**Product brief: four-wheel omni robot chassis**

**Who and why**
- A firm rents robot kits to schools and contests. Beginners assemble and drive them, and units come back knocked about.
- They need a bare driving base that moves in any direction and turns on the spot. Users add battery, controller and payload.

**Volume**
- 1,000 a year.

**Performance**
- Payload 5 kg, centred, standing on the middle 140 mm of the base, which may sag 3 mm.
- At least 1.2 m/s along either edge with full payload, and 0.4 m/s² from rest.
- Wheel travel measured to 0.5 mm or finer.
- Sideways and forward travel must not share a motor, so that they can be taught one at a time.
- 300 running hours before a drive is replaced.

**Size and mass**
- Packs assembled, without payload, in a case 420 × 420 × 115 mm inside.
- At most 3.2 kg.
- At least 18 mm clear of the floor everywhere except the wheels.

**Must fit**
- The firm's upper deck: four M4 studs on a 185 mm square.
- Raspberry Pi (58 × 49 mm holes) and Arduino Uno R3.
- The firm's 12 V motor drivers, 3 A a channel.
- The firm's leads: six-way TE HPI plugs, 2 mm pitch, wired motor, ground, signal A, signal B, 5 V, motor.

**Use and repair**
- Dry, level, hard indoor floors.
- Any one drive can be changed with hand tools while the others stay in place.
- Users handle only ISO metric M3 and M4 screws.

**Maker**
- A robot-kit firm with its own assembly benches. Its usual suppliers do die casting, machining, 3D printing, extrusion, sheet and tube work, plastic and rubber moulding, stamping, electronics, plating and painting.

## Design

**1. What the loads come to**

I plan for a 2.73 kg chassis. With 5 kg on it, the weight is 7.73 × 9.81 = 76 N, or 19 N a wheel. Four wheels on a plate rarely all touch equally. At worst two opposite wheels carry nearly everything, 38 N each, and I size the load path for that.

I allow 3 N of rolling drag, 4% of the weight, still to be tested. Speeding up at 0.4 m/s² adds 7.73 × 0.4 = 3.1 N. Only two motors push along an edge, so each wheel needs about 3 N at its rim.

**2. Where the four wheels stand**

- *Axles on the diagonals.* This gives the widest stance, and √2 times the speed along the edges. But every move along an edge then uses all four motors, which the brief rules out.
- *Axles on the centre lines.* Each direction has its own pair. At the 420 mm limit the tipping line lies 190.5/√2 = 135 mm from the centre.
- *Axles parallel to the edges but 100 mm beside the centre lines, like windmill sails.* Each direction still has its own pair, and the tipping line moves out to 152 mm at the same limit.

I take the windmill. With the gearbox faces 118 mm out, just inside the deck's edge, the wheels' middles come 169 mm out, so the base is 377 mm square and the tipping line lies at 139 mm.

**3. Wheel size and a rim without gaps**

A 127 mm wheel doesn't fit the 115 mm case. A 60 mm wheel would leave 30 + 7 − 20 = 17 mm under the motor bracket. I choose 100 mm.

One row of nine rollers leaves gaps, and the wheel would drop 50 × (1 − cos 9.5°) = 0.7 mm at each. Two rows, staggered by 20°, close them. Each roller is 19 mm long and covers about 21° of the rim after its edges are rounded. An 18 mm roller would cover 19.8° and leave gaps.

The rows lie 20 mm apart, so 19 mm rollers stay at least 1 mm apart.

**4. Motor, ratio and travel measurement**

I buy a 12 V, 37 mm gearmotor: 30:1, 330 rpm unloaded, 0.2 N m rated and 0.55 N m stalled.

- *Torque:* 3 N × 0.05 m = 0.15 N m is needed, against 0.2 N m rated.
- *Speed:* cruising takes 1.5 N × 0.05 m = 0.075 N m, so the wheel turns at 330 × (1 − 0.075/0.55) = 285 rpm, or 1.49 m/s.
- *Grip:* 8 N at rated torque on 38 N, the driven pair's even share, needs a friction of 0.21, which rubber gives on a dry floor.

A 22-pole magnet ring on the wheel shaft would give 44 counts a turn, 7 mm each. On the rotor it gives 44 × 30 = 1,320 counts, 0.24 mm each. Two Hall sensors a quarter turn apart also show the direction. The price is gear play: with 0.06 mm in each of three meshes, a reversal loses 0.06 × 50 × (1/9 + 1/24 + 1/60) = 0.5 mm at the rim.

**5. Carrying the wheel on the gearbox shaft**

An outboard bearing would relieve the gearbox, but it would need a second bracket outside each wheel, to be removed at every wheel change. I hang the wheel on the 6 mm shaft and check it at 38 N on the outer row:

- *Shaft at the bush mouth:* 38 N × 55 mm = 2.1 N m, over 21 mm³: 100 MPa.
- *Rear bush:* 38 × 60.5/22 = 105 N on 4 × 2.85 mm: 9.2 MPa, and 0.63 MPa m/s at 330 rpm. Sintered bronze bears 14 and 1.6.

The bush holds, but the load is more than such gearboxes are usually sold for. The shaft isn't shown to hold: 300 hours at 285 rpm bend it 5 million times, and the end of its flat is a notch. The maker has to name its steel, and its fatigue has to be worked out.

The aluminium hub has a 6 H7 bore 13 mm deep, a 57 mm flange and a spigot for the wheel's bore. One M4 screw bears on the shaft's flat and a second stands 120° round. Together they press the shaft against the far wall of the bore.

**6. Bracket and deck**

The bracket is 2 mm mild steel, bent once. Between its foot and the gearbox lie 6 mm for nuts, so the deck sits 18.5 + 6 + 2 = 26.5 mm above the motor's axis. The shaft is the lower of the two axes, which leaves 37 mm under the bracket.

At the first row of foot screws the worst bending is 38 N × 67 mm = 2.5 N m. Over 33 × 2 mm of steel between the holes that is 116 MPa, about half of yield.

The deck is 252 mm square, 2.5 mm 6061 aluminium, about 350 g. A steel deck as stiff would be about 1.7 mm thick and weigh 0.7 kg, twice as much, which would use up most of the margin under 3.2 kg. I estimate 2.5 mm of sag under the payload, to be tested. At 2 mm thick it would be (2.5/2)³ = 1.95 times as much, 4.9 mm.

Holes for the M4 studs lie on the 185 mm square, and the bracket feet are open beneath them.

**7. How the pieces are made at 1,000 a year**

| Piece | Yearly | Process | What it asks of the shape |
|---|---|---|---|
| Deck | 1,000 | Laser-cut, black anodised | Flat, all openings straight through |
| Bracket | 4,000 | Laser-cut, bent, painted | One bend; foot screw holes drilled afterwards; room for paint |
| Hub | 4,000 | Turned, drilled, tapped, reamed | Round form; cross holes before reaming |
| Wheel shells, two kinds | 8,000 each | Moulded in PA6-GF30 | Draft, and coring from the hidden side |
| Roller tread | 72,000 | Rubber cured on its tube | Grooves to hold it endwise; a sunken mould line |
| Roller tube | 72,000 | Turned from brass tube | Plain grooves and chamfers |
| Encoder board | 4,000 | Etched and soldered | 33 mm round, behind the motor |

Two carriers make a wheel, back to back. They are identical, so one pair of shell moulds serves both rows. Pegs on their backs engage only when the rows are staggered.

**8. Bought parts and leads**

- Gearmotors, magnet rings and six-way TE HPI sockets, 2 mm pitch, rated 3 A.
- 3 × 26 mm steel dowels as roller pins.
- M3 and M4 screws with locking patches, and nuts. The wheel's through bolts end flush with their lock nuts, short of the nylon's full grip, so they need the patch.
- Four snap-in plastic posts, loose in the kit's box, to hold a Raspberry Pi on the deck. They aren't in the model's parts list yet.

The electrics end at the four sockets. The user's leads rise through the deck's openings. The motors stand still, so no lead crosses a moving joint.

**9. Assembly**

1. Cure each tread on its tube and slide in a greased pin.
2. Lay nine rollers in a back shell, close it with a face shell, and fit three screws and nuts.
3. Join two carriers with three tie bolts, then fit the hub with three longer bolts.
4. Solder the encoder board to the motor and push on the magnet ring.
5. Screw the brackets under the deck.
6. Insert each gearmotor from inside, shaft low, and fit six screws.
7. Run the clamp screw in until it just passes the flat, slide the wheel on to its stop, then tighten clamp screw and set screw.

**Service:** two hex-key screws free a wheel. Six more screws, then in reach, free the motor. The other drives stay in place.

**10. Check against the brief**

| Target | Verdict |
|---|---|
| 1,000 a year | Met by the processes chosen |
| Case 420 × 420 × 115 mm | Met: 377 × 377 × 100 mm |
| 3.2 kg | Met by estimate: 2.73 kg |
| 5 kg payload | Bracket met: 116 MPa against a yield of 235 MPa. Shaft fatigue and the deck's stress between its slots to be worked out; bush wear to be tested |
| 3 mm sag | To be tested; estimate 2.5 mm |
| 1.2 m/s loaded | Met by calculation, with the load shared evenly: 1.49 m/s; drag to be tested |
| 0.4 m/s² | Met by calculation, with the load shared evenly: (8 − 3)/7.73 = 0.65 m/s², about 0.5 with the turning parts; grip to be measured |
| 0.5 mm measurement | Met in steady travel: 0.24 mm. At a reversal gear play alone would lose another 0.5 mm, so the kit needs a counting program for the controller, still to be written, that leaves out the counts that only cross this play, at most two after each reversal, 2 × 0.24 = 0.48 mm. That would leave 0.51 − 0.48 + 0.24 = 0.27 mm; the gearboxes' real play has to be tested |
| Separate motors for each direction | Met |
| Any direction, turning on the spot | Met: two pairs at right angles, each wheel pushing 169 mm from the centre |
| 18 mm floor clearance | Met: 21.5 mm under the hub flange |
| Upper deck, boards, plugs | Met: holes on the 185 mm square, at 58 × 49 mm and in the Uno's pattern; six-way HPI sockets in the leads' order |
| 3 A a channel | Met: 2.4 A stalled, if the driver brakes a motor before it reverses it |
| M3 and M4 screws, drive change by hand | Met for the chassis itself. A Raspberry Pi's own holes take M2.5, so the kit's box is to hold four snap-in plastic posts, which need no screws; their grip under knocks has to be tested |
| 300 hours | To be tested, once the shaft's fatigue is worked out |
| Dry, level, hard floors | Met; nothing is sealed |

Trade-offs, and what stays open:

- Full payload shortens the gearbox bushes' life, and the overhung shaft takes every knock on the wheel. Both stay open: if wear, fatigue or knocks prove too much, the drive needs a gearbox with a thicker shaft, or the outboard bearing.
- There is no suspension. Only the parts' own flexing evens out the floor, and a driven pair left with little load will slip. To reach 0.4 m/s² the pair must keep 6.1/0.5 = 12 N on it, at a friction of 0.5. Load and friction both have to be measured on school floors; if their product is under 6.1 N, two opposite wheels need sprung brackets, which add mass.
- The small rollers climb ledges poorly, whichever way the base moves.
- Contact hops 20 mm between rows, so the lever in a turn varies by 10 mm either way and measured turns are less exact than straight travel.
- Nothing in the chassis protects a stalled motor. The user's driver must cut off after 1 s without counts, or after 5 s above 1 A. A beginner's driver may not, and the hot motor could burn someone. So each encoder board needs its own cut-off in the motor line, set to these limits. Until then stall protection is missed: the circuit, which must work with the motor turning either way, and its room on the board have to be worked out, and then tested on a stalled motor.

The model that follows has neither the cut-off nor sprung brackets. No chassis goes out until the cut-off, the counting program and the plastic posts are ready, the sprung brackets too if the floors call for them, and the open sums and tests are passed.

design.py (build123d, millimetres) builds the pieces and their assembly, and ends with product, the parts list, where each made piece names the folder of its shop programs. Its other words: bodies: what moves as one, the first standing still; joins: how the copies of a body hold; joints: a tree, each at 0 in the pose drawn; couples: gears, screws, belts and cables; rolls: how it runs on the floor; cables: drawn only; order: each copy with the way it comes from, and how far; show: about six seconds of the product at work; along: threaded on before the wire is fixed; carries: the load of its use; yearly: how many are made in a year; spec: the ratings, loads, sizes and flows of such a product; drives: what moves each axis; tools: tool points with their payload. Part 1 of 2:

FILE: design.py
"""Four-wheel omni chassis: a deck, and four gearmotor drives set round it like the sails of a windmill."""

from math import acos, cos, degrees, hypot, radians, sin, sqrt, tan

from build123d import *


# ---- Layout. A "station" is a distance along an axle, outward from the deck's centre line.
WHEEL_D = 100
AXLE_Z = WHEEL_D / 2
AXLE_OFFSET = 100  # each axle lies this far beside the deck's centre line
SIDES = ["front", "right", "rear", "left"]
WHEEL_TURNS = [2, 118, 32, 46]
HUB_TURNS = [150, 150, 150, 330]  # each clamp screw, from a roller: the flange bolts on at any sixth of a turn
BRACKET_AT = 120  # station of the bracket's outer face
WHEEL_AT = 169  # station of the wheel's middle

# ---- Deck
DECK_SIZE, DECK_T, DECK_CORNER_R = 252, 2.5, 25
WAIST_X, WAIST_Y = 217, 234
SLOT_AT, SLOT_W, SLOT_LONG, SLOT_SHORT = 96.5, 4, 124, 115
CENTRE_HOLE_D, CABLE_HOLE_D, CABLE_HOLE_Y = 15, 12, 74
WINDOW_X, WINDOW_W, WINDOW_L = 75.5, 10, 14
ARROW_X, ARROW_Y, ARROW_L, ARROW_STEM_W = 39, 69, 44, 4
CHEVRONS, CHEVRON_PITCH, CHEVRON_ARM, CHEVRON_W = 3, 11.5, 15, 3
M3_HOLE, M4_HOLE = 3.2, 4.4
FOOT_ACROSS, FOOT_ALONG = 30, 24  # the bracket's four screws; the deck has them both ways round
SPARE_ROW = (73.5, 97.5)  # a second place for the bracket, further in
POST_SQUARE, POST_HOLE_D, EDGE_HOLE = 15, 4.2, (110, 62.5)
BOARD_GRIDS = [(58, 49), (82, 55), (81, 80)]  # the first: Raspberry Pi
UNO_HOLES, UNO_CORNER = [(0.55, 0.1), (0.6, 2), (2.6, 0.3), (2.6, 1.4)], (26.7, -26)  # Arduino Uno R3, in inches from its corner
BOARD_HOLES = [(4, -11), (-24, 43.5), (-24.5, 33), (-9.5, 33), (0, 35.5), (11.5, 39), (0, 15.5), (12.5, -27.5), (-24, -31.5)]

# ---- Bracket
BRACKET_W, BRACKET_T, BRACKET_BEND_R = 40, 2, 1.6  # takes the face of a 37 mm gearmotor
BRACKET_FOOT, BRACKET_CORNER_R = 42, 3  # length of the leg under the deck
BRACKET_DROP = 26.5  # from the deck's underside to the motor's axis
BOSS_SLOT_W, BRACKET_HOLE_D = 12.4, 3.5  # round the gearbox's boss and the M3 screws, with room for paint
SPARE_HOLE_D, SPARE_HOLES = 3, [(-9.7, 0), (9.7, 0), (0, 16.7)]
FOOT_POST_D = 4.8  # passes the M4 stud of a post, whose nut lies between foot and gearbox

# ---- Gearmotor JGB37-520, along z with its mounting face at z = 0
VOLTS, RATED_AMPS, STALL_AMPS, SOCKET_AMPS = 12, 1, 2.4, 3
GEARBOX_D, GEARBOX_L, GEARBOX_RIM, SHAFT_DROP = 37, 24, 1, 7
MOTOR_PCD, MOTOR_SCREWS, MOTOR_SCREW_D = 31, 6, 3
BOSS_D, BOSS_L = 12, 6
SHAFT_D, SHAFT_L, SHAFT_FLAT, FLAT_L, SHAFT_CHAMFER = 6, 15.5, 5.5, 12, 0.6  # inside the hub
CAN_D, CAN_L, FLUX_RING_D, FLUX_RING_L, CAP_L = 32, 17.5, 33, 12, 4.5
CAP_KEYS = [(2, 0, 4, 1.5), (4, 45, 2, 0.8)]  # the cap's lugs in the can's rim: number, first angle, width, depth
CASE_BORE, CASE_FRONT, PLATE_D, PLATE_T = 34, 5, 35, 3
BUSH_D, TAIL_D, TAIL_BUSH_D, GEAR_PIN_D, RUN, FLOAT = 8, 4, 6, 2, 0.04, 0.15  # journals, their play and end float
UNIT_SCREW_D, UNIT_SCREW_L, UNIT_SCREW_ANGLE, CASE_SCREW_R, CAN_SCREW_R = 2.5, 5, 30, 14.6, 8.5
STAGES = [(0.4, 10, 30), (0.4, 12, 40), (0.6, 10, 30)]  # module, pinion, wheel: 30 to 1
STAGE_Z = [(-19.5, -16.5), (-16, -12.5), (-12, -6)]  # where each stage's teeth lie
SHIFT, BACKLASH, PRESSURE_ANGLE = 0.4, 0.06, 20
CAN_WALL, CAN_FRONT, NOSE_D, ROTOR_BUSH_D, ROTOR_BUSH_L = 0.8, 1.5, 6, 4, 3
NOSE_LIP, NOSE_BORE, ROTOR_CHAMFER = 0.5, 2.6, 0.2  # the lip backs the front bush
ROTOR_SHAFT_D, ARMATURE_D, AIR_GAP, STACK_L, STACK_Z, COIL_L = 2, 22, 0.4, 6, -32, 10
POLES, POLE_W, SHOE_T, POLE_GAP, COIL_W, COIL_R, COIL_DEPTH, FIELD_ARC = 3, 5, 1.5, 2.5, 9, 3, 5, 130
CAP_SPIGOT_L, BRUSH_SIZE, LEAF_T = 1, 2, 0.3
BRUSH_PRESS = 0.4  # the commutator bends each leaf back by this much
COMMUTATOR_D, COMMUTATOR_L, BRUSH_Z, CAP_FLOOR = 5, 3, -39.2, 1.8
TERMINAL_R, TERMINAL_W, TERMINAL_T, TERMINAL_PROUD = 12.5, 2, 0.4, 1

# ---- Encoder
PCB_D, PCB_T, PCB_BORE, PCB_TURN = 33, 1.6, 5, -33
MAGNET_D, MAGNET_L, MAGNET_GAP = 13.5, 6, 1
SOCKET_WAYS, SOCKET_PITCH, SOCKET_PIN_R = 6, 2, 8.7  # TE HPI 440055, side entry
SOCKET_W, SOCKET_L, SOCKET_H, SOCKET_BACK, SOCKET_HOLE_D = 14, 7.7, 4.8, 1.45, 0.8
SOCKET_WALL, SOCKET_DEPTH, SOCKET_PIN, SOCKET_TAIL, SOCKET_SLIT_L, SOCKET_SLIT_W = 0.5, 5, 0.5, 3.4, 3, 0.9
TERMINAL_HOLE_D, HALL_R, HALL_ANGLES = 2.2, 8.2, (225, 135)
MAGNET_RIM, MAGNET_EDGE, MAGNET_EYE_D = 1.2, 0.3, 1.4
MAGNET_HUB_WALL, MAGNET_LIP, MAGNET_LEAD_IN = 1.2, 0.4, 0.5
MAGNET_PRESS = 0.04  # taken up by the soft hub, which goes on with about 80 N and leaves the ferrite unstrained

# ---- Wheel
ROLLERS, ROLLER_D, ROLLER_L, ROLLER_RING_D, ROLLER_RING_DEPTH, ROLLER_EDGE_R = 9, 19, 19, 10, 0.6, 0.5
SEAM_DEPTH = 0.15  # the mould line round a roller's middle; it is sunk, so that its flash stays off the floor
TUBE_D, TUBE_L, TUBE_BORE, TUBE_CHAMFER, TUBE_LEAD_IN = 5, 20, 3.1, 0.2, 0.3
GROOVES, GROOVE_PITCH, GROOVE_W, GROOVE_D = 4, 4, 1, 4.5  # they key the tread to its tube
PIN_D, PIN_L, PIN_NIP = 3, 26, 0.06  # ISO 2338 dowel, nipped between the shells
SEAT_CONE, POCKET_LEAD_IN = 1, 0.3  # they centre pin and tube as a roller is laid in
ROW_PITCH, WHEEL_W, TOOTH_W = 20, 35, 11
TOOTH_R, TOOTH_CORNER_R, TOOTH_EDGE_R = 48, 1.2, 0.6
POCKET_W, POCKET_FLOOR, POCKET_CORNER_R = 20.4, 30.5, 2
RECESS_RIM, RECESS_DEPTH = 1.5, 1.5
WHEEL_BOSS_D, WHEEL_BORE, BOLT_PCD, WHEEL_HOLES = 59, 28, 48, 12
NUT_POCKET_AF, NUT_POCKET_DEPTH = 7.2, 5  # for M4 nuts, ISO 10511 and ISO 4032
MARKS, MARK_D, MARK_R, MARK_ANGLE, MARK_DEPTH = 4, 5, 18, 15, 0.3  # round marks in the face, beside the bore
HEAD_POCKET_D, HEAD_POCKET_DEPTH = 7.6, 4.7  # for ISO 4762 M4 heads
TIE_BOLTS, HUB_BOLTS, CARRIER_SCREWS = (0, 120, 240), (60, 180, 300), (90, 210, 330)  # angles from a roller
DRAFT, CORE_DRAFT, WALL, RIB, CORE_PIN_D, CORE_PIN_R, CORE_SLOT_L = 1, 0.6, 2.6, 2, 2.6, 27, 3.1
TOOTH_PEG_R, BACK_PEG_R, BACK_PEG_ANGLE, PEG_D, PEG_L, PEG_PLAY, PEG_CHAMFER = 45.4, 18.6, 15, 2, 1.6, 0.3, 0.3

# ---- Hub
HUB_D, HUB_L, FLANGE_D, FLANGE_T, HUB_CHAMFER = 24, 20, 57, 5, 0.5
FLANGE_HOLES, FLANGE_HOLE_ANGLE = 6, 30  # from the clamp screw
SPIGOT_D, SPIGOT_L = WHEEL_BORE - 0.2, 3
CLAMP_AT, CLAMP_D = 9, 4  # the tapped cross holes, from the hub's end
SET_ANGLE = 120  # from the clamp screw, so that both screws press the shaft against the bore's far wall
PILOT_D, PILOT_L, KNOCK_OUT_D = 5.8, 0.5, 3.5  # the bore's unreamed end, and the hole through its floor

# ---- Screw lengths
DECK_SCREW_L, MOTOR_SCREW_L, CLAMP_SCREW_L, SET_SCREW_L = 8, 6, 12, 8
CARRIER_SCREW_L, TIE_BOLT_L, HUB_BOLT_L = 12, 30, 40

# ---- Worked out
DECK_Z = AXLE_Z + SHAFT_DROP + BRACKET_DROP
GEARBOX_AT = BRACKET_AT - BRACKET_T
OVERALL = 2 * WHEEL_AT + ROW_PITCH + ROLLER_D
PIN_R = (WHEEL_D - ROLLER_D) / 2
PITCH = 360 / ROLLERS
FACE_H, BACK_H = (WHEEL_W - ROW_PITCH) / 2, ROW_PITCH / 2
BORE_DEPTH = GEARBOX_AT + BOSS_L + SHAFT_L - (WHEEL_AT - WHEEL_W / 2 - FLANGE_T - HUB_L)
CAN_Z = GEARBOX_RIM - GEARBOX_L
PLATE_Z = CAN_Z + PLATE_T
CAP_Z = CAN_Z - CAN_L
PCB_Z = CAP_Z - CAP_L
MAGNET_SEAT = MAGNET_L - MAGNET_EDGE - MAGNET_LIP
ROTOR_END = PCB_Z - PCB_T - MAGNET_GAP - MAGNET_SEAT
UP = (Align.CENTER, Align.CENTER, Align.MIN)
DOWN = (Align.CENTER, Align.CENTER, Align.MAX)


def polar(radius, angle):
    return Vector(radius * cos(radians(angle)), radius * sin(radians(angle)))


def corner_angle(a, b, opposite):
    """The angle between the sides a and b of a triangle."""
    return degrees(acos((a * a + b * b - opposite * opposite) / (2 * a * b)))


# The gear train's four axes, from the motor to the output; both pins stand as far from the motor's axis.
SPANS = [module * (pinion + wheel) / 2 for module, pinion, wheel in STAGES]
SECOND_ANGLE = 270 - corner_angle(SPANS[0], SHAFT_DROP, SPANS[2])
FIRST_ANGLE = SECOND_ANGLE - corner_angle(SPANS[0], SPANS[0], SPANS[1])
GEAR_AXES = [Vector(0, 0), polar(SPANS[0], FIRST_ANGLE), polar(SPANS[0], SECOND_ANGLE), Vector(0, -SHAFT_DROP)]


# ======== Deck and bracket

def deck_outline():
    """Four round corners, joined by hollow arcs that run into them."""
    c = DECK_SIZE / 2 - DECK_CORNER_R
    with BuildSketch() as outline:
        Rectangle(2 * c, 2 * c)
        for angle, waist in ((0, WAIST_X), (90, WAIST_Y), (180, WAIST_X), (270, WAIST_Y)):
            rise = waist / 2 - c
            radius = (c * c + rise * rise - DECK_CORNER_R ** 2) / (2 * (DECK_CORNER_R - rise))
            share = DECK_CORNER_R / (DECK_CORNER_R + radius)
            x, y = c + (rise + radius) * share, c * (1 - share)
            turned = [Vector(*p).rotate(Axis.Z, angle) for p in ((x, -y), (waist / 2, 0), (x, y), (c, c), (c, -c))]
            with BuildLine():
                ThreePointArc(*turned[:3])
                Polyline(*turned[2:], turned[0])
            make_face()
        with GridLocations(2 * c, 2 * c, 2, 2):
            Circle(DECK_CORNER_R)
    return outline.sketch


def deck_corner_holes():
    """The holes of the corner at +x, +y: (x, y, diameter)."""
    c, a, b, p = AXLE_OFFSET, FOOT_ACROSS / 2, FOOT_ALONG / 2, POST_SQUARE / 2
    rows = [(u, c + v) for u in (c - b, c + b, *SPARE_ROW) for v in (-a, a)]
    small = rows + [(y, x) for x, y in rows] + [(c, c), EDGE_HOLE]
    return [(x, y, M3_HOLE) for x, y in small] + [(c + u, c + v, POST_HOLE_D) for u in (-p, p) for v in (-p, p)]


def deck_arrow():
    """Three chevrons that point to -y, the last with a stem."""
    tips = [(0, k * CHEVRON_PITCH - ARROW_L / 2) for k in range(CHEVRONS)]
    with BuildSketch() as arrow:
        with Locations(*tips):
            Rectangle(CHEVRON_ARM, CHEVRON_W, rotation=45, align=Align.MIN)
            Rectangle(CHEVRON_W, CHEVRON_ARM, rotation=45, align=Align.MIN)
        with Locations((0, ARROW_L / 2)):
            Rectangle(ARROW_STEM_W, ARROW_L / 2 - tips[-1][1] - CHEVRON_W, align=(Align.CENTER, Align.MAX))
    return arrow.sketch


def make_deck():
    outline, arrow = deck_outline(), deck_arrow()
    with BuildPart() as deck:
        with BuildSketch():
            add(outline)
            Circle(CENTRE_HOLE_D / 2, mode=Mode.SUBTRACT)
            with GridLocations(0, 2 * CABLE_HOLE_Y, 1, 2):
                Circle(CABLE_HOLE_D / 2, mode=Mode.SUBTRACT)
            with GridLocations(2 * WINDOW_X, 0, 2, 1):
                Rectangle(WINDOW_W, WINDOW_L, mode=Mode.SUBTRACT)
            with GridLocations(0, 2 * SLOT_AT, 1, 2):
                SlotOverall(SLOT_LONG, SLOT_W, mode=Mode.SUBTRACT)
            with GridLocations(2 * SLOT_AT, 0, 2, 1):
                SlotOverall(SLOT_SHORT, SLOT_W, rotation=90, mode=Mode.SUBTRACT)
            with GridLocations(2 * ARROW_X, 2 * ARROW_Y, 2, 2):
                add(arrow, mode=Mode.SUBTRACT)
            for x, y, d in deck_corner_holes():
                with GridLocations(2 * x, 2 * y, 2, 2):
                    Circle(d / 2, mode=Mode.SUBTRACT)
            for across, along in BOARD_GRIDS:
                with GridLocations(across, along, 2, 2):
                    Circle(M3_HOLE / 2, mode=Mode.SUBTRACT)
            with Locations(Pos(UNO_CORNER) * Rot(0, 0, 90)):
                with Locations(*[(x * IN, y * IN) for x, y in UNO_HOLES]):
                    Circle(M3_HOLE / 2, mode=Mode.SUBTRACT)
            with Locations(*BOARD_HOLES):
                Circle(M3_HOLE / 2, mode=Mode.SUBTRACT)
        extrude(amount=DECK_T)
    return deck.part


def bracket_openings():
    """The upright leg's openings about the motor's axis: the face of a 37 mm gearbox, with its boss up or down."""
    with BuildSketch() as openings:
        SlotCenterToCenter(2 * SHAFT_DROP, BOSS_SLOT_W, rotation=90)
        with PolarLocations(MOTOR_PCD / 2, MOTOR_SCREWS):
            Circle(BRACKET_HOLE_D / 2)
        with Locations(*SPARE_HOLES):
            Circle(SPARE_HOLE_D / 2)
    return openings.sketch


def foot_openings():
    """They keep the deck's post holes and spare holes open. About the middle of the four screws, y away from the bend."""
    a, spare = FOOT_ACROSS / 2, AXLE_OFFSET - SPARE_ROW[1]
    with BuildSketch() as openings:
        with GridLocations(POST_SQUARE, POST_SQUARE, 2, 2):
            Circle(FOOT_POST_D / 2)
        with Locations((0, 0), (-a, spare), (a, spare), (spare, a)):
            Circle(BRACKET_HOLE_D / 2)
    return openings.sketch


def make_bracket():
    """The upright leg lies on z = 0 about the motor's axis; the foot runs to -z."""
    outer_r, openings, through_foot = BRACKET_BEND_R + BRACKET_T, bracket_openings(), foot_openings()
    foot = Plane((0, BRACKET_DROP, AXLE_OFFSET - GEARBOX_AT), (1, 0, 0), (0, 1, 0))
    with BuildPart() as bracket:
        with BuildSketch(Plane.YZ) as side:
            Polygon((0, 0), (BRACKET_DROP - BRACKET_T, 0), (BRACKET_DROP - BRACKET_T, BRACKET_T - BRACKET_FOOT),
                    (BRACKET_DROP, BRACKET_T - BRACKET_FOOT), (BRACKET_DROP, BRACKET_T), (0, BRACKET_T), align=None)
            fillet(side.vertices().sort_by_distance((BRACKET_DROP, BRACKET_T))[0], outer_r)
            fillet(side.vertices().sort_by_distance((BRACKET_DROP - BRACKET_T, 0))[0], BRACKET_BEND_R)
        extrude(amount=BRACKET_W / 2, both=True)
        fillet(bracket.edges().filter_by(Axis.Y).group_by(Axis.Z)[0], BRACKET_CORNER_R)
        Cylinder(BRACKET_W / 2, BRACKET_T, align=UP)
        with BuildSketch():
            add(openings)
        extrude(amount=BRACKET_T, mode=Mode.SUBTRACT)
        with BuildSketch(foot):
            add(through_foot)
        extrude(amount=-BRACKET_T, mode=Mode.SUBTRACT)
        with Locations(foot):
            with GridLocations(FOOT_ACROSS, FOOT_ALONG, 2, 2):
                Hole(BRACKET_HOLE_D / 2, BRACKET_T)
    return bracket.part


# ======== Wheel. A shell's split face is z = 0, and its first roller lies on +x.

def shell_body(height):
    """A shell's outer form: nine recessed teeth round a boss."""
    apex = (POCKET_W / 2 + RECESS_RIM) / sin(radians(PITCH / 2))
    length = TOOTH_R - RECESS_RIM - apex
    half = length * tan(radians(PITCH / 2))
    with BuildSketch() as recess:
        Polygon((0, 0), (length, -half), (length, half), align=None)
        fillet(recess.vertices(), TOOTH_EDGE_R)
    with BuildPart() as body:
        with BuildSketch() as star:
            Circle(TOOTH_R)
            with PolarLocations(POCKET_FLOOR + WHEEL_D / 4, ROLLERS):
                RectangleRounded(WHEEL_D / 2, POCKET_W, POCKET_CORNER_R, mode=Mode.SUBTRACT)
            fillet([v for v in star.vertices() if hypot(v.X, v.Y) > PIN_R], TOOTH_CORNER_R)
        extrude(amount=TOOTH_W / 2, taper=DRAFT)
        fillet(body.faces().sort_by(Axis.Z)[-1].edges(), TOOTH_EDGE_R)
        with BuildSketch(Plane.XY.offset(TOOTH_W / 2)):
            with PolarLocations(apex, ROLLERS, PITCH / 2):
                add(recess.sketch)
        extrude(amount=-RECESS_DEPTH, taper=2 * DRAFT, mode=Mode.SUBTRACT)
        with BuildSketch(Plane.XY.offset(TOOTH_W / 2)):
            Circle(WHEEL_BOSS_D / 2)
        extrude(amount=height - TOOTH_W / 2, taper=DRAFT)
        fillet(body.faces().sort_by(Axis.Z)[-1].edges(), TOOTH_EDGE_R)
    return body.part


def pin_seat():
    """The room of one pin, along y, with a cone at each end."""
    with BuildPart() as seat:
        Cylinder((PIN_D - PIN_NIP) / 2, PIN_L + 2 * SEAT_CONE, rotation=(90, 0, 0))
        chamfer(seat.edges().filter_by(GeomType.CIRCLE), SEAT_CONE)
    return seat.part


def shell_hollows(height, coring):
    """What both shells have from the split face: bore, bolt holes, pin seats with their lead-ins, and coring."""
    growth, seat = height * tan(radians(CORE_DRAFT)), pin_seat()
    with BuildPart() as hollows:
        with BuildSketch():
            Circle(WHEEL_BORE / 2 + growth)
            with PolarLocations(BOLT_PCD / 2, WHEEL_HOLES):
                Circle(M4_HOLE / 2 + growth)
        extrude(amount=height, taper=CORE_DRAFT)
        with PolarLocations(POCKET_FLOOR, ROLLERS, PITCH / 2):
            Cylinder(RIB / 2, TOOTH_W / 2 - WALL, align=UP)
        with PolarLocations(PIN_R, ROLLERS):
            add(seat)
        with BuildSketch():
            with PolarLocations(PIN_R, ROLLERS):
                Rectangle(TUBE_D + 4 * POCKET_LEAD_IN, POCKET_W + 2 * POCKET_LEAD_IN)
        extrude(amount=2 * POCKET_LEAD_IN, taper=45)
        with BuildSketch():
            add(coring)
        extrude(amount=height - WALL, taper=CORE_DRAFT)
    return hollows.part


def face_shell_outside():
    """The face shell before it is hollowed: twelve hexagon pockets, and the marks beside the bore."""
    body = shell_body(FACE_H)
    with BuildPart() as shell:
        add(body)
        with BuildSketch(Plane.XY.offset(FACE_H - NUT_POCKET_DEPTH)):
            with PolarLocations(BOLT_PCD / 2, WHEEL_HOLES):
                RegularPolygon(NUT_POCKET_AF / 2, 6, major_radius=False, rotation=30)
        extrude(amount=NUT_POCKET_DEPTH, taper=-CORE_DRAFT, mode=Mode.SUBTRACT)
        with Locations((0, 0, FACE_H)):
            with PolarLocations(MARK_R, MARKS, MARK_ANGLE):
                Hole(MARK_D / 2, MARK_DEPTH)
    return shell.part


def make_face_shell():
    with BuildSketch() as coring:
        Circle((BOLT_PCD - NUT_POCKET_AF) / 2 - RIB)
        Circle(WHEEL_BORE / 2 + RIB, mode=Mode.SUBTRACT)
        with PolarLocations(BOLT_PCD / 2, WHEEL_HOLES // 2):
            Rectangle(BOLT_PCD / 2, RIB, mode=Mode.SUBTRACT)
        with PolarLocations(WHEEL_BORE / 2 + RIB + CORE_SLOT_L, WHEEL_HOLES, 180 / WHEEL_HOLES):
            SlotCenterToCenter(CORE_SLOT_L, CORE_PIN_D)
        with PolarLocations(CORE_PIN_R, WHEEL_HOLES, 180 / WHEEL_HOLES):
            Circle(CORE_PIN_D / 2)
    outside, hollows = face_shell_outside(), shell_hollows(FACE_H, coring.sketch)
    with BuildPart() as shell:
        add(outside)
        add(hollows, mode=Mode.SUBTRACT)
        with PolarLocations(TOOTH_PEG_R, ROLLERS, PITCH / 2):
            Cylinder(PEG_D / 2, PEG_L, align=DOWN)
        chamfer(shell.edges().group_by(Axis.Z)[0], PEG_CHAMFER)
    return shell.part


def back_shell_outside():
    """The back shell before it is hollowed. Its pegs enter its twin's holes only with the rows staggered."""
    body = shell_body(BACK_H)
    with BuildPart() as shell:
        add(body)
        with BuildSketch(Plane.XY.offset(BACK_H - HEAD_POCKET_DEPTH)):
            with PolarLocations(BOLT_PCD / 2, 3, -CARRIER_SCREWS[0]):
                Circle(HEAD_POCKET_D / 2)
        extrude(amount=HEAD_POCKET_DEPTH, taper=-DRAFT, mode=Mode.SUBTRACT)
        with Locations((0, 0, BACK_H)):
            with PolarLocations(BACK_PEG_R, 3, BACK_PEG_ANGLE):
                Cylinder(PEG_D / 2, PEG_L, align=UP)
            with PolarLocations(BACK_PEG_R, 3, 180 - BACK_PEG_ANGLE):
                Cylinder((PEG_D + PEG_PLAY) / 2, WALL, align=DOWN, mode=Mode.SUBTRACT)
        chamfer(shell.edges().group_by(Axis.Z)[-1], PEG_CHAMFER)
    return shell.part


def make_back_shell():
    with BuildSketch() as coring:
        Circle(WHEEL_BOSS_D / 2 - RIB)
        Circle(WHEEL_BORE / 2 + RIB, mode=Mode.SUBTRACT)
        with PolarLocations(BOLT_PCD / 2, WHEEL_HOLES):
            Circle(M4_HOLE / 2 + RIB, mode=Mode.SUBTRACT)
            Rectangle(BOLT_PCD / 2, RIB, mode=Mode.SUBTRACT)
        with PolarLocations(BOLT_PCD / 2, 3, -CARRIER_SCREWS[0]):
            Circle(HEAD_POCKET_D / 2 + RIB, mode=Mode.SUBTRACT)
    outside, hollows = back_shell_outside(), shell_hollows(BACK_H, coring.sketch)
    with BuildPart() as shell:
        add(outside)
        add(hollows, mode=Mode.SUBTRACT)
        with PolarLocations(TOOTH_PEG_R, ROLLERS, PITCH / 2):
            Cylinder((PEG_D + PEG_PLAY) / 2, PEG_L + PEG_CHAMFER, align=UP, mode=Mode.SUBTRACT)
    return shell.part


def make_roller_tread():
    """A barrel whose outline lies on the wheel's circle. Its rubber fills the tube's grooves."""
    end, ring = ROLLER_L / 2, ROLLER_L / 2 - ROLLER_RING_DEPTH
    end_r = sqrt((WHEEL_D / 2) ** 2 - end ** 2) - PIN_R
    with BuildPart() as tread:
        with BuildSketch(Plane.XZ) as section:
            with BuildLine():
                ThreePointArc((end_r, -end), (ROLLER_D / 2, 0), (end_r, end))
                Polyline((end_r, end), (ROLLER_RING_D / 2, end), (ROLLER_RING_D / 2 - ROLLER_RING_DEPTH, ring), (TUBE_D / 2, ring),
                         (TUBE_D / 2, -ring), (ROLLER_RING_D / 2 - ROLLER_RING_DEPTH, -ring), (ROLLER_RING_D / 2, -end), (end_r, -end))
            make_face()
            fillet(section.vertices().group_by(Axis.X)[-1], ROLLER_EDGE_R)
            with Locations((ROLLER_D / 2, 0)):
                RegularPolygon(SEAM_DEPTH, 4, mode=Mode.SUBTRACT)
            with Locations((TUBE_D / 2, 0)):
                with GridLocations(0, GROOVE_PITCH, 1, GROOVES):
                    Rectangle(TUBE_D - GROOVE_D, GROOVE_W)
        revolve(axis=Axis.Z)
    return tread.part


def make_roller_tube():
    with BuildPart() as tube:
        with BuildSketch(Plane.XZ) as section:
            with Locations(((TUBE_D + TUBE_BORE) / 4, 0)):
                Rectangle((TUBE_D - TUBE_BORE) / 2, TUBE_L)
            chamfer(section.vertices().group_by(Axis.X)[0], TUBE_LEAD_IN)
            chamfer(section.vertices().group_by(Axis.X)[-1], TUBE_CHAMFER)
            with Locations((TUBE_D / 2, 0)):
                with GridLocations(0, GROOVE_PITCH, 1, GROOVES):
                    Rectangle(TUBE_D - GROOVE_D, GROOVE_W, mode=Mode.SUBTRACT)
        revolve(axis=Axis.Z)
    return tube.part


def make_hub():
    """The face that bears on the wheel is z = 0. The bore is 6 H7, for the gearmotor's shaft, and its floor stops on the shaft's tip."""
    end = -FLANGE_T - HUB_L
    floor = end + BORE_DEPTH
    with BuildPart() as hub:
        with BuildSketch(Plane.XZ) as section:
            Polygon((SHAFT_D / 2, end), (HUB_D / 2, end), (HUB_D / 2, -FLANGE_T), (FLANGE_D / 2, -FLANGE_T),
                    (FLANGE_D / 2, 0), (SPIGOT_D / 2, 0), (SPIGOT_D / 2, SPIGOT_L), (KNOCK_OUT_D / 2, SPIGOT_L), (KNOCK_OUT_D / 2, floor),
                    (PILOT_D / 2, floor), (PILOT_D / 2, floor - PILOT_L), (SHAFT_D / 2, floor - PILOT_L), align=None)
            chamfer([v for v in section.vertices() if v.Y in (end, SPIGOT_L) or v.X == FLANGE_D / 2], HUB_CHAMFER)
        revolve(axis=Axis.Z)
        with PolarLocations(BOLT_PCD / 2, FLANGE_HOLES, FLANGE_HOLE_ANGLE):
            Hole(M4_HOLE / 2)
        with Locations(*[Pos(0, 0, end + CLAMP_AT) * Rot(0, 0, angle) * Rot(0, 90, 0) for angle in (0, SET_ANGLE)]):
            Cylinder(CLAMP_D / 2, HUB_D, align=UP, mode=Mode.SUBTRACT)
    return hub.part


# ======== Gearmotor, bought as one unit

def gear_outline(stage, pinion):
    """Involute teeth of a stage's pinion or wheel, one tooth on +x."""
    module, teeth, shift = STAGES[stage][0], STAGES[stage][1 if pinion else 2], SHIFT if pinion else -SHIFT
    alpha, pitch_r = radians(PRESSURE_ANGLE), module * teeth / 2
    base, root, tip = pitch_r * cos(alpha), pitch_r + module * (shift - 1.25), pitch_r + module * (shift + 0.95)
    at_pitch = 90 / teeth + degrees((2 * shift * module * tan(alpha) - BACKLASH / 2) / (2 * pitch_r))

    def half_angle(radius):
        roll = acos(min(base / radius, 1))
        return at_pitch + degrees(tan(alpha) - alpha - tan(roll) + roll)

    start = max(base, root)
    rise, fall = ([polar(r, side * half_angle(r)) for r in (start, (2 * start + tip) / 3, tip)] for side in (-1, 1))
    with BuildSketch() as tooth:
        with BuildLine():
            ThreePointArc(*rise)
            Line(rise[-1], fall[-1])
            ThreePointArc(*fall)
            Polyline(fall[0], fall[0] * 0.8, rise[0] * 0.8, rise[0])
        make_face()
    with BuildSketch() as gear:
        Circle(root)
        with PolarLocations(0, teeth):
            add(tooth.sketch)
    return gear.sketch


def unit_screw_places(radius):
    return PolarLocations(radius, 2, UNIT_SCREW_ANGLE)


def make_gearbox_case():
    with BuildPart() as case:
        Cylinder(GEARBOX_D / 2, GEARBOX_L, align=DOWN)
        chamfer(case.edges().filter_by(GeomType.CIRCLE), 0.3)
        with Locations((0, 0, -CASE_FRONT)):
            Cylinder(CASE_BORE / 2, GEARBOX_L, align=DOWN, mode=Mode.SUBTRACT)
            with unit_screw_places(CASE_SCREW_R + 0.6):
                Cylinder(UNIT_SCREW_D, -PLATE_Z - CASE_FRONT, align=DOWN)
            with Locations(*GEAR_AXES[1:3]):
                Hole(GEAR_PIN_D / 2, PLATE_T)
        with Locations((0, 0, PLATE_Z)):
            Cylinder(PLATE_D / 2, PLATE_T + GEARBOX_RIM, align=DOWN, mode=Mode.SUBTRACT)
            with unit_screw_places(CASE_SCREW_R):
                Hole(UNIT_SCREW_D / 2, UNIT_SCREW_L)
        with Locations(GEAR_AXES[3]):
            Cylinder(BOSS_D / 2, BOSS_L, align=UP)
            Hole(BUSH_D / 2, BOSS_L)
        chamfer(case.faces().sort_by(Axis.Z)[-1].outer_wire().edges(), 0.5)
        with PolarLocations(MOTOR_PCD / 2, MOTOR_SCREWS):
            Hole(MOTOR_SCREW_D / 2, CASE_FRONT)
    return case.part


def make_gearbox_plate():
    """The rear plate, with the two pins that the gears run on."""
    with BuildPart() as plate:
        with Locations((0, 0, PLATE_Z)):
            Cylinder(PLATE_D / 2, PLATE_T, align=DOWN)
            Hole(NOSE_D / 2)
            with Locations(GEAR_AXES[3]):
                Hole(TAIL_BUSH_D / 2)
            with unit_screw_places(CAN_SCREW_R):
                CounterSinkHole(UNIT_SCREW_D / 2, UNIT_SCREW_D * 0.9, PLATE_T, 90)
            with Locations(*GEAR_AXES[1:3]):
                Cylinder(GEAR_PIN_D / 2, -CAN_Z - CASE_FRONT - 0.5, align=UP)
        with Locations(Pos(0, 0, CAN_Z) * Rot(0, 180, -2 * UNIT_SCREW_ANGLE)):
            with unit_screw_places(CASE_SCREW_R):
                CounterSinkHole(UNIT_SCREW_D / 2, UNIT_SCREW_D * 0.9, PLATE_T, 90)
    return plate.part


def make_gearbox_screw():
    with BuildPart() as screw:
        Cylinder(UNIT_SCREW_D / 2, UNIT_SCREW_L, align=DOWN)
        Cone(UNIT_SCREW_D / 2, UNIT_SCREW_D * 0.9, UNIT_SCREW_D * 0.4, align=DOWN)
    return screw.part


def make_output_bush():
    """It carries 71 N with the payload on: 1.1 MPa, and 0.1 MPa m/s at full speed."""
    with BuildPart() as bush:
        Cylinder(BUSH_D / 2, CASE_FRONT + BOSS_L, align=UP)
        Hole(SHAFT_D / 2)
    return bush.part


def make_tail_bush():
    """It carries 52 N with the payload on: 4.6 MPa and 0.3 MPa m/s, where sintered bronze bears 14 and 1.6."""
    with BuildPart() as bush:
        Cylinder(TAIL_BUSH_D / 2, PLATE_T, align=UP)
        Hole(TAIL_D / 2)
    return bush.part


def compound_gear(stage):
    """The wheel of one stage and the pinion of the next, on one sleeve."""
    wheel, pinion = gear_outline(stage, False), gear_outline(stage + 1, True)
    with BuildPart() as gear:
        with Locations((0, 0, PLATE_Z + FLOAT)):
            Cylinder(GEAR_PIN_D * 0.9, -PLATE_Z - CASE_FRONT - 2 * FLOAT, align=UP)
        low, high = STAGE_Z[stage]
        with BuildSketch(Plane.XY.offset(low)):
            add(wheel)
        extrude(amount=high - low)
        with BuildSketch(Plane.XY.offset(high)):
            add(pinion)
        extrude(amount=STAGE_Z[stage + 1][1] - high)
        Hole((GEAR_PIN_D + RUN) / 2, GEARBOX_L)
    return gear.part


def make_first_gear():
    return compound_gear(0)


def make_second_gear():
    return compound_gear(1)


def make_output_shaft():
    """With its gear; the flat faces +x."""
    wheel, (low, high), tip = gear_outline(2, False), STAGE_Z[2], BOSS_L + SHAFT_L
    with BuildPart() as shaft:
        with BuildSketch(Plane.XZ):
            Polygon((0, CAN_Z + FLOAT), ((TAIL_D - RUN) / 2, CAN_Z + FLOAT), ((TAIL_D - RUN) / 2, PLATE_Z + FLOAT),
                    (SHAFT_D / 2, PLATE_Z + FLOAT), (SHAFT_D / 2, low), (BUSH_D / 2, low), (BUSH_D / 2, -CASE_FRONT - FLOAT),
                    ((SHAFT_D - RUN) / 2, -CASE_FRONT - FLOAT), ((SHAFT_D - RUN) / 2, tip), (0, tip), align=None)
        revolve(axis=Axis.Z)
        chamfer(shaft.faces().sort_by(Axis.Z)[-1].edges(), SHAFT_CHAMFER)
        with BuildSketch(Plane.XY.offset(low)):
            add(wheel)
        extrude(amount=high - low)
        with Locations((SHAFT_FLAT - SHAFT_D / 2, 0, tip)):
            Box(SHAFT_D, SHAFT_D, FLAT_L, align=(Align.MIN, Align.CENTER, Align.MAX), mode=Mode.SUBTRACT)
    return shaft.part


def make_motor_can():
    """The drawn can with its flux ring; its front is z = 0."""
    with BuildPart() as can:
        Cylinder(CAN_D / 2, CAN_L, align=DOWN)
        Cylinder(FLUX_RING_D / 2, FLUX_RING_L, align=DOWN)
        fillet(can.faces().sort_by(Axis.Z)[-1].edges(), CAN_WALL)
        Cylinder(NOSE_D / 2, ROTOR_BUSH_L - CAN_FRONT + NOSE_LIP, align=UP)
        with Locations((0, 0, -CAN_FRONT)):
            Cylinder(CAN_D / 2 - CAN_WALL, CAN_L, align=DOWN, mode=Mode.SUBTRACT)
            Hole(ROTOR_BUSH_D / 2, ROTOR_BUSH_L)
        Hole(NOSE_BORE / 2)
        with unit_screw_places(CAN_SCREW_R):
            Hole(UNIT_SCREW_D / 2, CAN_FRONT)
        for count, angle, width, depth in CAP_KEYS:
            with Locations((0, 0, -CAN_L)):
                with PolarLocations(CAN_D / 2, count, angle):
                    Box(4 * CAN_WALL, width, depth, align=UP, mode=Mode.SUBTRACT)
    return can.part


def make_field_magnet():
    inner, outer = ARMATURE_D / 2 + AIR_GAP, CAN_D / 2 - CAN_WALL
    with BuildPart() as magnet:
        with BuildSketch(Plane.XZ):
            with Locations(((inner + outer) / 2, 0)):
                Rectangle(outer - inner, COIL_L)
        revolve(axis=Axis.Z, revolution_arc=FIELD_ARC)
    return magnet.part


def make_rotor_bush():
    with BuildPart() as bush:
        Cylinder(ROTOR_BUSH_D / 2, ROTOR_BUSH_L, align=UP)
        Hole((ROTOR_SHAFT_D + RUN) / 2)
    return bush.part


def make_armature():
    """Shaft, pinion, three wound poles and the commutator."""
    pinion, (low, high) = gear_outline(0, True), STAGE_Z[0]
    with BuildPart() as armature:
        with BuildSketch(Plane.XY.offset(STACK_Z)):
            Circle(ARMATURE_D / 2)
            Circle(ARMATURE_D / 2 - SHOE_T, mode=Mode.SUBTRACT)
            with PolarLocations(ARMATURE_D / 2, POLES, 180 / POLES):
                Rectangle(4 * SHOE_T, POLE_GAP, mode=Mode.SUBTRACT)
            with PolarLocations(ARMATURE_D / 4, POLES):
                Rectangle(ARMATURE_D / 2 - SHOE_T, POLE_W)
        extrude(amount=STACK_L / 2, both=True)
        for angle in range(0, 360, 360 // POLES):
            with BuildSketch(Plane((0, 0, STACK_Z), polar(1, angle + 90), polar(1, angle)).offset(COIL_R)):
                RectangleRounded(COIL_W, COIL_L, (COIL_L - STACK_L) / 2)
            extrude(amount=COIL_DEPTH)
        with Locations((0, 0, ROTOR_END)):
            Cylinder(ROTOR_SHAFT_D / 2, high - ROTOR_END, align=UP)
        chamfer(armature.edges().sort_by(Axis.Z)[0], ROTOR_CHAMFER)
        with Locations((0, 0, CAN_Z - CAN_FRONT - FLOAT)):
            Cylinder(ROTOR_BUSH_D / 2, CAN_L - CAN_FRONT - 2 * FLOAT, align=DOWN)
        with Locations((0, 0, CAP_Z + FLOAT)):
            Cylinder(COMMUTATOR_D / 2, COMMUTATOR_L, align=UP)
        with BuildSketch(Plane.XY.offset(low)):
            add(pinion)
        extrude(amount=high - low)
    return armature.part


def make_end_cap():
    """In the encoder board's frame: the board lies on its rim at z = 0."""
    with BuildPart() as cap:
        Cylinder(CAN_D / 2, CAP_L, align=DOWN)
        Cylinder(CAN_D / 2 - CAN_WALL, CAP_L - CAP_FLOOR, align=DOWN, mode=Mode.SUBTRACT)
        with Locations((0, 0, -CAP_L)):
            Cylinder(CAN_D / 2 - CAN_WALL, CAP_SPIGOT_L, align=DOWN)
            Cylinder(CAN_D / 2 - 2 * CAN_WALL, CAP_SPIGOT_L, align=DOWN, mode=Mode.SUBTRACT)
            Cylinder(NOSE_D / 2, ROTOR_BUSH_L, align=UP)
        for count, angle, width, depth in CAP_KEYS:
            with BuildSketch(Plane.XY.offset(-CAP_L)):
                with PolarLocations(CAN_D / 2, count, angle - PCB_TURN):
                    Rectangle(4 * CAN_WALL, width)
                Circle(CAN_D / 2, mode=Mode.INTERSECT)
            extrude(amount=-depth)
        Hole(ROTOR_BUSH_D / 2)
        with PolarLocations(TERMINAL_R, 2, 90):
            Box(TERMINAL_T, TERMINAL_W, 4 * CAP_L, mode=Mode.SUBTRACT)
    return cap.part


def make_brush():
    """A terminal, its leaf and its brush, in the encoder board's frame. The leaf is drawn unbent."""
    z, root, back = PCB_Z - BRUSH_Z, TERMINAL_W / 2, COMMUTATOR_D / 2 + BRUSH_SIZE - LEAF_T - BRUSH_PRESS
    with BuildPart() as brush:
        with Locations((0, TERMINAL_R, z - TERMINAL_W / 2)):
            Box(TERMINAL_W, TERMINAL_T, TERMINAL_W / 2 - z + PCB_T + TERMINAL_PROUD, align=UP)
        with BuildSketch(Plane.XY.offset(z)):
            Polygon((root - LEAF_T, TERMINAL_R), (back - LEAF_T, BRUSH_SIZE / 2), (back, BRUSH_SIZE / 2), (root, TERMINAL_R), align=None)
            with Locations((back, 0)):
                Rectangle(BRUSH_SIZE, BRUSH_SIZE, align=(Align.MAX, Align.CENTER))
            with Locations((-BRUSH_PRESS, 0)):
                Circle(COMMUTATOR_D / 2, mode=Mode.SUBTRACT)
        extrude(amount=TERMINAL_W / 2, both=True)
    return brush.part


# ======== Encoder

SOCKET_PINS = [(SOCKET_PIN_R, SOCKET_PITCH * (k - (SOCKET_WAYS - 1) / 2)) for k in range(SOCKET_WAYS)]


def make_encoder_board():
    with BuildPart() as board:
        Cylinder(PCB_D / 2, PCB_T, align=UP)
        Hole(PCB_BORE / 2)
        with PolarLocations(TERMINAL_R, 2, 90):
            Hole(TERMINAL_HOLE_D / 2)
        with Locations(*SOCKET_PINS):
            Hole(SOCKET_HOLE_D / 2)
    return board.part


def make_socket():
    """On the board's top face, z = 0; its mouth faces +x."""
    front = SOCKET_PIN_R - SOCKET_BACK + SOCKET_L
    with BuildPart() as socket:
        with Locations((front, 0, SOCKET_H / 2)):
            inward = (Align.MAX, Align.CENTER, Align.CENTER)
            Box(SOCKET_L, SOCKET_W, SOCKET_H, align=inward)
            Box(SOCKET_DEPTH, SOCKET_W - 2 * SOCKET_WALL, SOCKET_H - 2 * SOCKET_WALL, align=inward, mode=Mode.SUBTRACT)
        with Locations((front - SOCKET_SLIT_L, 0, SOCKET_H)):
            with GridLocations(0, SOCKET_PITCH, 1, SOCKET_WAYS - 2):
                Box(SOCKET_SLIT_L, SOCKET_SLIT_W, 2 * SOCKET_WALL, mode=Mode.SUBTRACT)
        with Locations(*SOCKET_PINS):
            Box(SOCKET_PIN, SOCKET_PIN, SOCKET_TAIL, align=DOWN)
            with Locations((0, 0, SOCKET_H / 2)):
                Box(SOCKET_DEPTH, SOCKET_PIN, SOCKET_PIN, align=(Align.MIN, Align.CENTER, Align.CENTER))
    return socket.part


def make_encoder_magnet():
    with BuildPart() as magnet:
        Cylinder(MAGNET_D / 2, MAGNET_L, align=UP)
        chamfer(magnet.edges().filter_by(GeomType.CIRCLE), MAGNET_EDGE)
        Hole(MAGNET_D / 2 - MAGNET_RIM)
    return magnet.part


def make_magnet_hub():
    """The plastic centre that the magnet comes on. It is pushed onto the rotor until its lip meets the shaft's end."""
    outer, bore, top = MAGNET_D / 2 - MAGNET_RIM, (ROTOR_SHAFT_D - MAGNET_PRESS) / 2, MAGNET_L - MAGNET_EDGE
    with BuildPart() as hub:
        with BuildSketch(Plane.XZ) as section:
            Polygon((bore, 0), (outer, 0), (outer, top), (MAGNET_EYE_D / 2, top), (MAGNET_EYE_D / 2, MAGNET_SEAT), (bore, MAGNET_SEAT), align=None)
            chamfer(section.vertices().sort_by_distance((0, 0))[0], MAGNET_LEAD_IN)
            with Locations((bore + MAGNET_HUB_WALL, 0)):
                Rectangle(outer - bore - 2 * MAGNET_HUB_WALL, top - MAGNET_HUB_WALL, align=Align.MIN, mode=Mode.SUBTRACT)
        revolve(axis=Axis.Z)
    return hub.part


# ======== Standard parts

def make_cap_screw(length):
    """ISO 4762 M4."""
    with BuildPart() as screw:
        Cylinder(3.5, 4, align=UP)
        Cylinder(2, length, align=DOWN)
        ends = screw.edges().filter_by(GeomType.CIRCLE).sort_by(Axis.Z)
        chamfer([ends[0], ends[-1]], 0.4)
        with BuildSketch(Plane.XY.offset(4)):
            RegularPolygon(1.5, 6, major_radius=False)
        extrude(amount=-2.2, mode=Mode.SUBTRACT)
    return screw.part


def make_pan_screw(length):
    """ISO 7045 M3."""
    with BuildPart() as screw:
        Cylinder(2.8, 2.4, align=UP)
        fillet(screw.edges().sort_by(Axis.Z)[-1], 1.3)
        Cylinder(1.5, length, align=DOWN)
        chamfer(screw.edges().sort_by(Axis.Z)[0], 0.35)
        with BuildSketch(Plane.XY.offset(2.4)):
            Rectangle(2.9, 0.7)
            Rectangle(0.7, 2.9)
        extrude(amount=-1.4, mode=Mode.SUBTRACT)
    return screw.part


def make_set_screw(length):
    """ISO 4026 M4."""
    with BuildPart() as screw:
        Cylinder(2, length, align=DOWN)
        chamfer(screw.edges().sort_by(Axis.Z)[0], 0.45)
        with BuildSketch():
            RegularPolygon(1, 6, major_radius=False)
        extrude(amount=-3, mode=Mode.SUBTRACT)
    return screw.part


def make_nut(thread, flats, height, collar=0):
    """ISO 4032, or with a collar for the nylon ring ISO 10511."""
    with BuildPart() as nut:
        Cylinder(flats * 0.58, height, align=UP)
        chamfer(nut.edges().filter_by(GeomType.CIRCLE), flats * 0.08)
        with BuildSketch():
            RegularPolygon(flats / 2, 6, major_radius=False)
        extrude(amount=height, mode=Mode.INTERSECT)
        if collar:
            Cylinder(flats * 0.47, height + collar, align=UP)
            fillet(nut.edges().sort_by(Axis.Z)[-1], 0.5)
        Hole(thread / 2)
    return nut.part


def make_roller_pin():
    """ISO 2338."""
    with BuildPart() as pin:
        Cylinder(PIN_D / 2, PIN_L, align=UP)
        chamfer(pin.edges().filter_by(GeomType.CIRCLE), 0.3)
    return pin.part


# ======== Places. Each axle's frame has z outward along the axle and y up.

def gear_turns(output_turn):
    """How armature, first gear, second gear and output stand when their teeth mesh."""
    turns = [output_turn]
    for stage in (2, 1, 0):
        _, pinion, wheel = STAGES[stage]
        line = Vector(1, 0).get_signed_angle(GEAR_AXES[stage] - GEAR_AXES[stage + 1], Vector(0, 0, 1))
        turns.insert(0, (line + 180 + 180 / pinion - (turns[0] - line) * wheel / pinion) % 360)
    return turns


def around(frames, radius, angles, z):
    return [f * Rot(0, 0, a) * Pos(radius, 0, z) for f in frames for a in angles]

FLIP = Rot(0, 180, 0)
QUARTERS = [Rot(0, 0, 90 * k) for k in range(len(SIDES))]
AXLES = [q * Pos(-AXLE_OFFSET, 0, AXLE_Z) * Rot(90, 0, 0) for q in QUARTERS]
MOTORS = [axle * Pos(0, SHAFT_DROP, GEARBOX_AT) for axle in AXLES]
BOARDS = [motor * Pos(0, 0, PCB_Z) * FLIP * Rot(0, 0, PCB_TURN) for motor in MOTORS]
TRAINS = [[motor * Pos(axis) * Rot(0, 0, a) for axis, a in zip(GEAR_AXES, gear_turns(turn + hub_turn))]
          for motor, turn, hub_turn in zip(MOTORS, WHEEL_TURNS, HUB_TURNS)]
WHEELS = [axle * Pos(0, 0, WHEEL_AT) * Rot(0, 0, turn) for axle, turn in zip(AXLES, WHEEL_TURNS)]
CARRIERS = [wheel * side * Pos(0, 0, ROW_PITCH / 2) for wheel in WHEELS for side in (Pos(), FLIP)]
ROLLER_PLACES = [p * Rot(90, 0, 0) for p in around(CARRIERS, PIN_R, [PITCH * k for k in range(ROLLERS)], 0)]
HUBS = [wheel * Pos(0, 0, -WHEEL_W / 2) * Rot(0, 0, turn) for wheel, turn in zip(WHEELS, HUB_TURNS)]
CLAMPS, SET_SCREWS = ([p * Rot(0, 90, 0) for p in around(HUBS, 0, [angle], CLAMP_AT - HUB_L - FLANGE_T)] for angle in (0, SET_ANGLE))
FEET = [q * Pos(-AXLE_OFFSET, -AXLE_OFFSET, DECK_Z) * p for q in QUARTERS for p in GridLocations(FOOT_ACROSS, FOOT_ALONG, 2, 2)]
UNIT_SCREWS = (UNIT_SCREW_ANGLE, UNIT_SCREW_ANGLE + 180)
FLAT_TO_FLAT = Rot(0, 0, 30)  # a nut in its pocket

if __name__ == "__main__":
    bracket, hub, face_shell, back_shell = make_bracket(), make_hub(), make_face_shell(), make_back_shell()
    tread, tube, pin = make_roller_tread(), make_roller_tube(), make_roller_pin()
    case, plate, gearbox_screw = make_gearbox_case(), make_gearbox_plate(), make_gearbox_screw()
    output_bush, tail_bush = make_output_bush(), make_tail_bush()
    armature, first_gear, second_gear, output_shaft = make_armature(), make_first_gear(), make_second_gear(), make_output_shaft()
    can, field_magnet, rotor_bush, end_cap, brush = make_motor_can(), make_field_magnet(), make_rotor_bush(), make_end_cap(), make_brush()
    board, socket, encoder_magnet, magnet_hub = make_encoder_board(), make_socket(), make_encoder_magnet(), make_magnet_hub()
    deck_screw, motor_screw, set_screw = make_pan_screw(DECK_SCREW_L), make_pan_screw(MOTOR_SCREW_L), make_set_screw(SET_SCREW_L)
    carrier_screw, tie_bolt, hub_bolt, clamp_screw = map(make_cap_screw, (CARRIER_SCREW_L, TIE_BOLT_L, HUB_BOLT_L, CLAMP_SCREW_L))
    deck_nut, carrier_nut, lock_nut = make_nut(3, 5.5, 2.4), make_nut(4, 7, 3.2), make_nut(4, 7, 3.2, collar=1.8)
    lock_floor = WHEEL_W / 2 - NUT_POCKET_DEPTH

    assembly = Compound(children=[
        Pos(0, 0, DECK_Z) * make_deck(),  # Deck-1
        *[p * bracket for p in MOTORS],  # Bracket
        *[p * Pos(0, 0, DECK_T) * deck_screw for p in FEET],  # Deck screw
        *[p * Pos(0, 0, -BRACKET_T) * FLIP * deck_nut for p in FEET],  # Deck nut
        *[p * motor_screw for p in around(MOTORS, MOTOR_PCD / 2, range(0, 360, 360 // MOTOR_SCREWS), BRACKET_T)],  # Motor screw
        *[p * case for p in MOTORS],  # Gearbox case
        *[p * plate for p in MOTORS],  # Gearbox plate
        *[p * FLIP * gearbox_screw for p in around(MOTORS, CASE_SCREW_R, UNIT_SCREWS, CAN_Z)],  # Case screw
        *[p * gearbox_screw for p in around(MOTORS, CAN_SCREW_R, UNIT_SCREWS, PLATE_Z)],  # Can screw
        *[p * Pos(0, -SHAFT_DROP, -CASE_FRONT) * output_bush for p in MOTORS],  # Output bush
        *[p * Pos(0, -SHAFT_DROP, CAN_Z) * tail_bush for p in MOTORS],  # Tail bush
        *[train[0] * armature for train in TRAINS],  # Armature
        *[train[1] * first_gear for train in TRAINS],  # First gear
        *[train[2] * second_gear for train in TRAINS],  # Second gear
        *[train[3] * output_shaft for train in TRAINS],  # Output shaft
        *[p * Pos(0, 0, CAN_Z) * can for p in MOTORS],  # Motor can
        *[p * field_magnet for p in around(MOTORS, 0, (-PCB_TURN - FIELD_ARC / 2, 180 - PCB_TURN - FIELD_ARC / 2), STACK_Z)],  # Field magnet
        *[p * Pos(0, 0, z) * rotor_bush for p in MOTORS for z in (CAN_Z - CAN_FRONT, CAP_Z - ROTOR_BUSH_L)],  # Rotor bush
        *[p * end_cap for p in BOARDS],  # End cap
        *[p * brush for p in around(BOARDS, 0, (0, 180), 0)],  # Brush
        *[p * board for p in BOARDS],  # Encoder board
        *[p * Pos(0, 0, PCB_T) * socket for p in BOARDS],  # Socket
        *[p * Pos(0, 0, PCB_T + MAGNET_GAP) * encoder_magnet for p in BOARDS],  # Encoder magnet
        *[p * Pos(0, 0, PCB_T + MAGNET_GAP) * magnet_hub for p in BOARDS],  # Magnet hub
        *[p * hub for p in HUBS],  # Hub
        *[p * Pos(0, 0, SHAFT_FLAT - SHAFT_D / 2 + CLAMP_SCREW_L) * clamp_screw for p in CLAMPS],  # Clamp screw
        *[p * Pos(0, 0, (SHAFT_D - RUN) / 2 + SET_SCREW_L) * set_screw for p in SET_SCREWS],  # Set screw
        *[p * face_shell for p in CARRIERS],  # Face shell
        *[p * Rot(180, 0, 0) * back_shell for p in CARRIERS],  # Back shell
        *[p * tread for p in ROLLER_PLACES],  # Roller tread
        *[p * tube for p in ROLLER_PLACES],  # Roller tube
        *[p * Pos(0, 0, -PIN_L / 2) * pin for p in ROLLER_PLACES],  # Roller pin
        *[p * FLIP * carrier_screw for p in around(CARRIERS, BOLT_PCD / 2, CARRIER_SCREWS, HEAD_POCKET_DEPTH - BACK_H)],  # Carrier screw
        *[p * FLAT_TO_FLAT * carrier_nut for p in around(CARRIERS, BOLT_PCD / 2, CARRIER_SCREWS, FACE_H - NUT_POCKET_DEPTH)],  # Carrier nut
        *[p * FLIP * tie_bolt for p in around(WHEELS, BOLT_PCD / 2, TIE_BOLTS, -lock_floor)],  # Tie bolt
        *[p * FLIP * hub_bolt for p in around(WHEELS, BOLT_PCD / 2, HUB_BOLTS, -WHEEL_W / 2 - FLANGE_T)],  # Hub bolt
        *[p * FLAT_TO_FLAT * lock_nut for p in around(WHEELS, BOLT_PCD / 2, TIE_BOLTS + HUB_BOLTS, lock_floor)],  # Lock nut
    ])


# ======== The product

def copies(piece, index, each=1):
    """The names of that piece's copies in one drive, carrier or roller."""
    return [f"{piece}-{index * each + k + 1}" for k in range(each)]


def point(place):
    return [round(v, 4) for v in place.position]


def way(place, sign=1):
    return [round(sign * v, 6) for v in place.z_axis.direction]


def hinge(name, on, place):
    return {"name": name, "type": "hinge", "on": on, "moves": name, "at": point(place), "axis": way(place)}


def tyre(n):
    """A wheel's treads, from the most upright to the most level."""
    rollers = range(2 * ROLLERS * n, 2 * ROLLERS * (n + 1))
    return [f"Roller tread-{k + 1}" for k in sorted(rollers, key=lambda k: -abs(way(ROLLER_PLACES[k])[2]))]


def put(names, direction, travel):
    return {"put": names, "from": direction, "travel": travel}


GEARMOTOR = f"gear motor JGB37-520, {VOLTS} V {RATED_AMPS} A, 30:1, 330 rpm"
ENCODER_DISC = f"encoder disc {MAGNET_D} x {MAGNET_L}, ring of 22 poles on a plastic hub"
GEARMOTOR_PARTS = {  # copies in one gearmotor, material, finish, grams
    "Gearbox case": (1, "zinc", "zinc", 58), "Gearbox plate": (1, "zinc", "zinc", 17),
    "Case screw": (2, "steel", "zinc steel", 0.2), "Can screw": (2, "steel", "zinc steel", 0.2),
    "Output bush": (1, "sintered bronze", "bronze", 1.6), "Tail bush": (1, "sintered bronze", "bronze", 0.3),
    "Output shaft": (1, "steel", "steel", 19),
    "First gear": (1, "steel", "steel", 3.5), "Second gear": (1, "steel", "steel", 7.5),
    "Motor can": (1, "steel", "zinc steel", 23), "Field magnet": (2, "ferrite", "dark grey plastic", 5.5),
    "Rotor bush": (2, "sintered bronze", "bronze", 0.2), "Armature": (1, "steel", "copper", 17),
    "End cap": (1, "PA6", "black plastic", 2), "Brush": (2, "phosphor bronze", "tin", 0.2),
}
PATCH = "with locking patch"  # also on the wheel's bolts, which end flush with their lock nuts, short of the collar's full grip
UP_WAY, DOWN_WAY = [0, 0, 1], [0, 0, -1]
bodies, joints, couples, joins, drives, order = {"frame": ["Deck-1"]}, [], [], [], [], []

for n, place in enumerate(ROLLER_PLACES):
    roller, (tread_copy,), (tube_copy,) = f"roller {n + 1}", copies("Roller tread", n), copies("Roller tube", n)
    bodies[roller] = [tread_copy, tube_copy]
    joins.append([tread_copy, tube_copy, "overmould"])
    # The tread is cured onto its tube in the mould, not slid over it
    order.append({"group": roller, "steps": [{"put": [tube_copy]}, put([tread_copy], way(place), TUBE_L),
                                             put(copies("Roller pin", n), way(place), PIN_L)]})

for n, place in enumerate(CARRIERS):
    order.append({"group": f"carrier {n + 1}", "steps": [
        {"put": copies("Back shell", n)},
        put([f"@roller {n * ROLLERS + k + 1}" for k in range(ROLLERS)], way(place), 20),
        put(copies("Face shell", n), way(place), 20),
        put(copies("Carrier nut", n, 3), way(place), 10),
        put(copies("Carrier screw", n, 3), way(place, -1), 20)]})

for n, side in enumerate(SIDES):
    wheel, out, back = f"{side} wheel", way(AXLES[n]), way(AXLES[n], -1)
    train = [f"{side} rotor", f"{side} first gear", f"{side} second gear", wheel]
    toothed = [f"{piece}-{n + 1}" for piece in ("Armature", "First gear", "Second gear", "Output shaft")]
    (board_copy,), disc = copies("Encoder board", n), copies("Magnet hub", n) + copies("Encoder magnet", n)
    on_wheel = {"Output shaft": 1, "Hub": 1, "Clamp screw": 1, "Set screw": 1, "Face shell": 2, "Back shell": 2, "Roller pin": 2 * ROLLERS,
                "Carrier screw": 6, "Carrier nut": 6, "Tie bolt": 3, "Hub bolt": 3, "Lock nut": 6}
    bodies[wheel] = [name for piece, each in on_wheel.items() for name in copies(piece, n, each)]
    bodies.update({train[0]: [toothed[0], *disc], train[1]: [toothed[1]], train[2]: [toothed[2]]})
    joints += [hinge(wheel, "frame", WHEELS[n])]
    joints += [hinge(train[k], "frame", TRAINS[n][k] * Pos(0, 0, PLATE_Z)) for k in range(3)]
    joints += [hinge(f"roller {k + 1}", wheel, ROLLER_PLACES[k]) for k in range(2 * ROLLERS * n, 2 * ROLLERS * (n + 1))]
    couples += [{"follows": train[k], "drive": train[k + 1], "ratio": -STAGES[k][2] / STAGES[k][1], "between": toothed[k:k + 2]} for k in (2, 1, 0)]
    # Rated at 1 A, peak at the stall (25 mN m through three stages of 90%), speed without load. At the rated torque two wheels push 8 N:
    # 3 N roll the chassis with its payload, and the rest speeds them up by 0.5 m/s2.
    drives.append({"joint": wheel, "by": [f"Motor can-{n + 1}", toothed[0]], "rated": 0.2, "peak": 0.55, "speed": 1980, "brake": False})
    joins += [[disc[0], toothed[0], "press"], *[[name, board_copy, "solder"] for name in copies("Brush", n, 2) + copies("Socket", n)]]
    lock_nuts = copies("Lock nut", n, 6)
    order += [
        {"group": wheel, "steps": [
            {"put": [f"@carrier {2 * n + 1}"]},
            put([f"@carrier {2 * n + 2}"], back, 20),
            put(lock_nuts[:3], out, 10),
            put(copies("Tie bolt", n, 3), back, 40),
            put(copies("Hub", n), back, 15),
            put(lock_nuts[3:], out, 10),
            put(copies("Hub bolt", n, 3), back, 70),
            # Run in until it just passes the flat, the clamp screw keys the hub to the shaft. It is tightened once the wheel is on.
            put(copies("Clamp screw", n), way(CLAMPS[n]), 15)]},
        {"group": f"{side} encoder", "steps": [{"put": [board_copy]}, put(copies("Socket", n), back, 10)]},
        {"group": f"{side} motor", "steps": [
            {"put": [name for piece, (each, *_) in GEARMOTOR_PARTS.items() for name in copies(piece, n, each)]},
            put([f"@{side} encoder"], back, 15),
            put(disc, back, 15)]}]

order.append({"put": ["Deck-1"]})
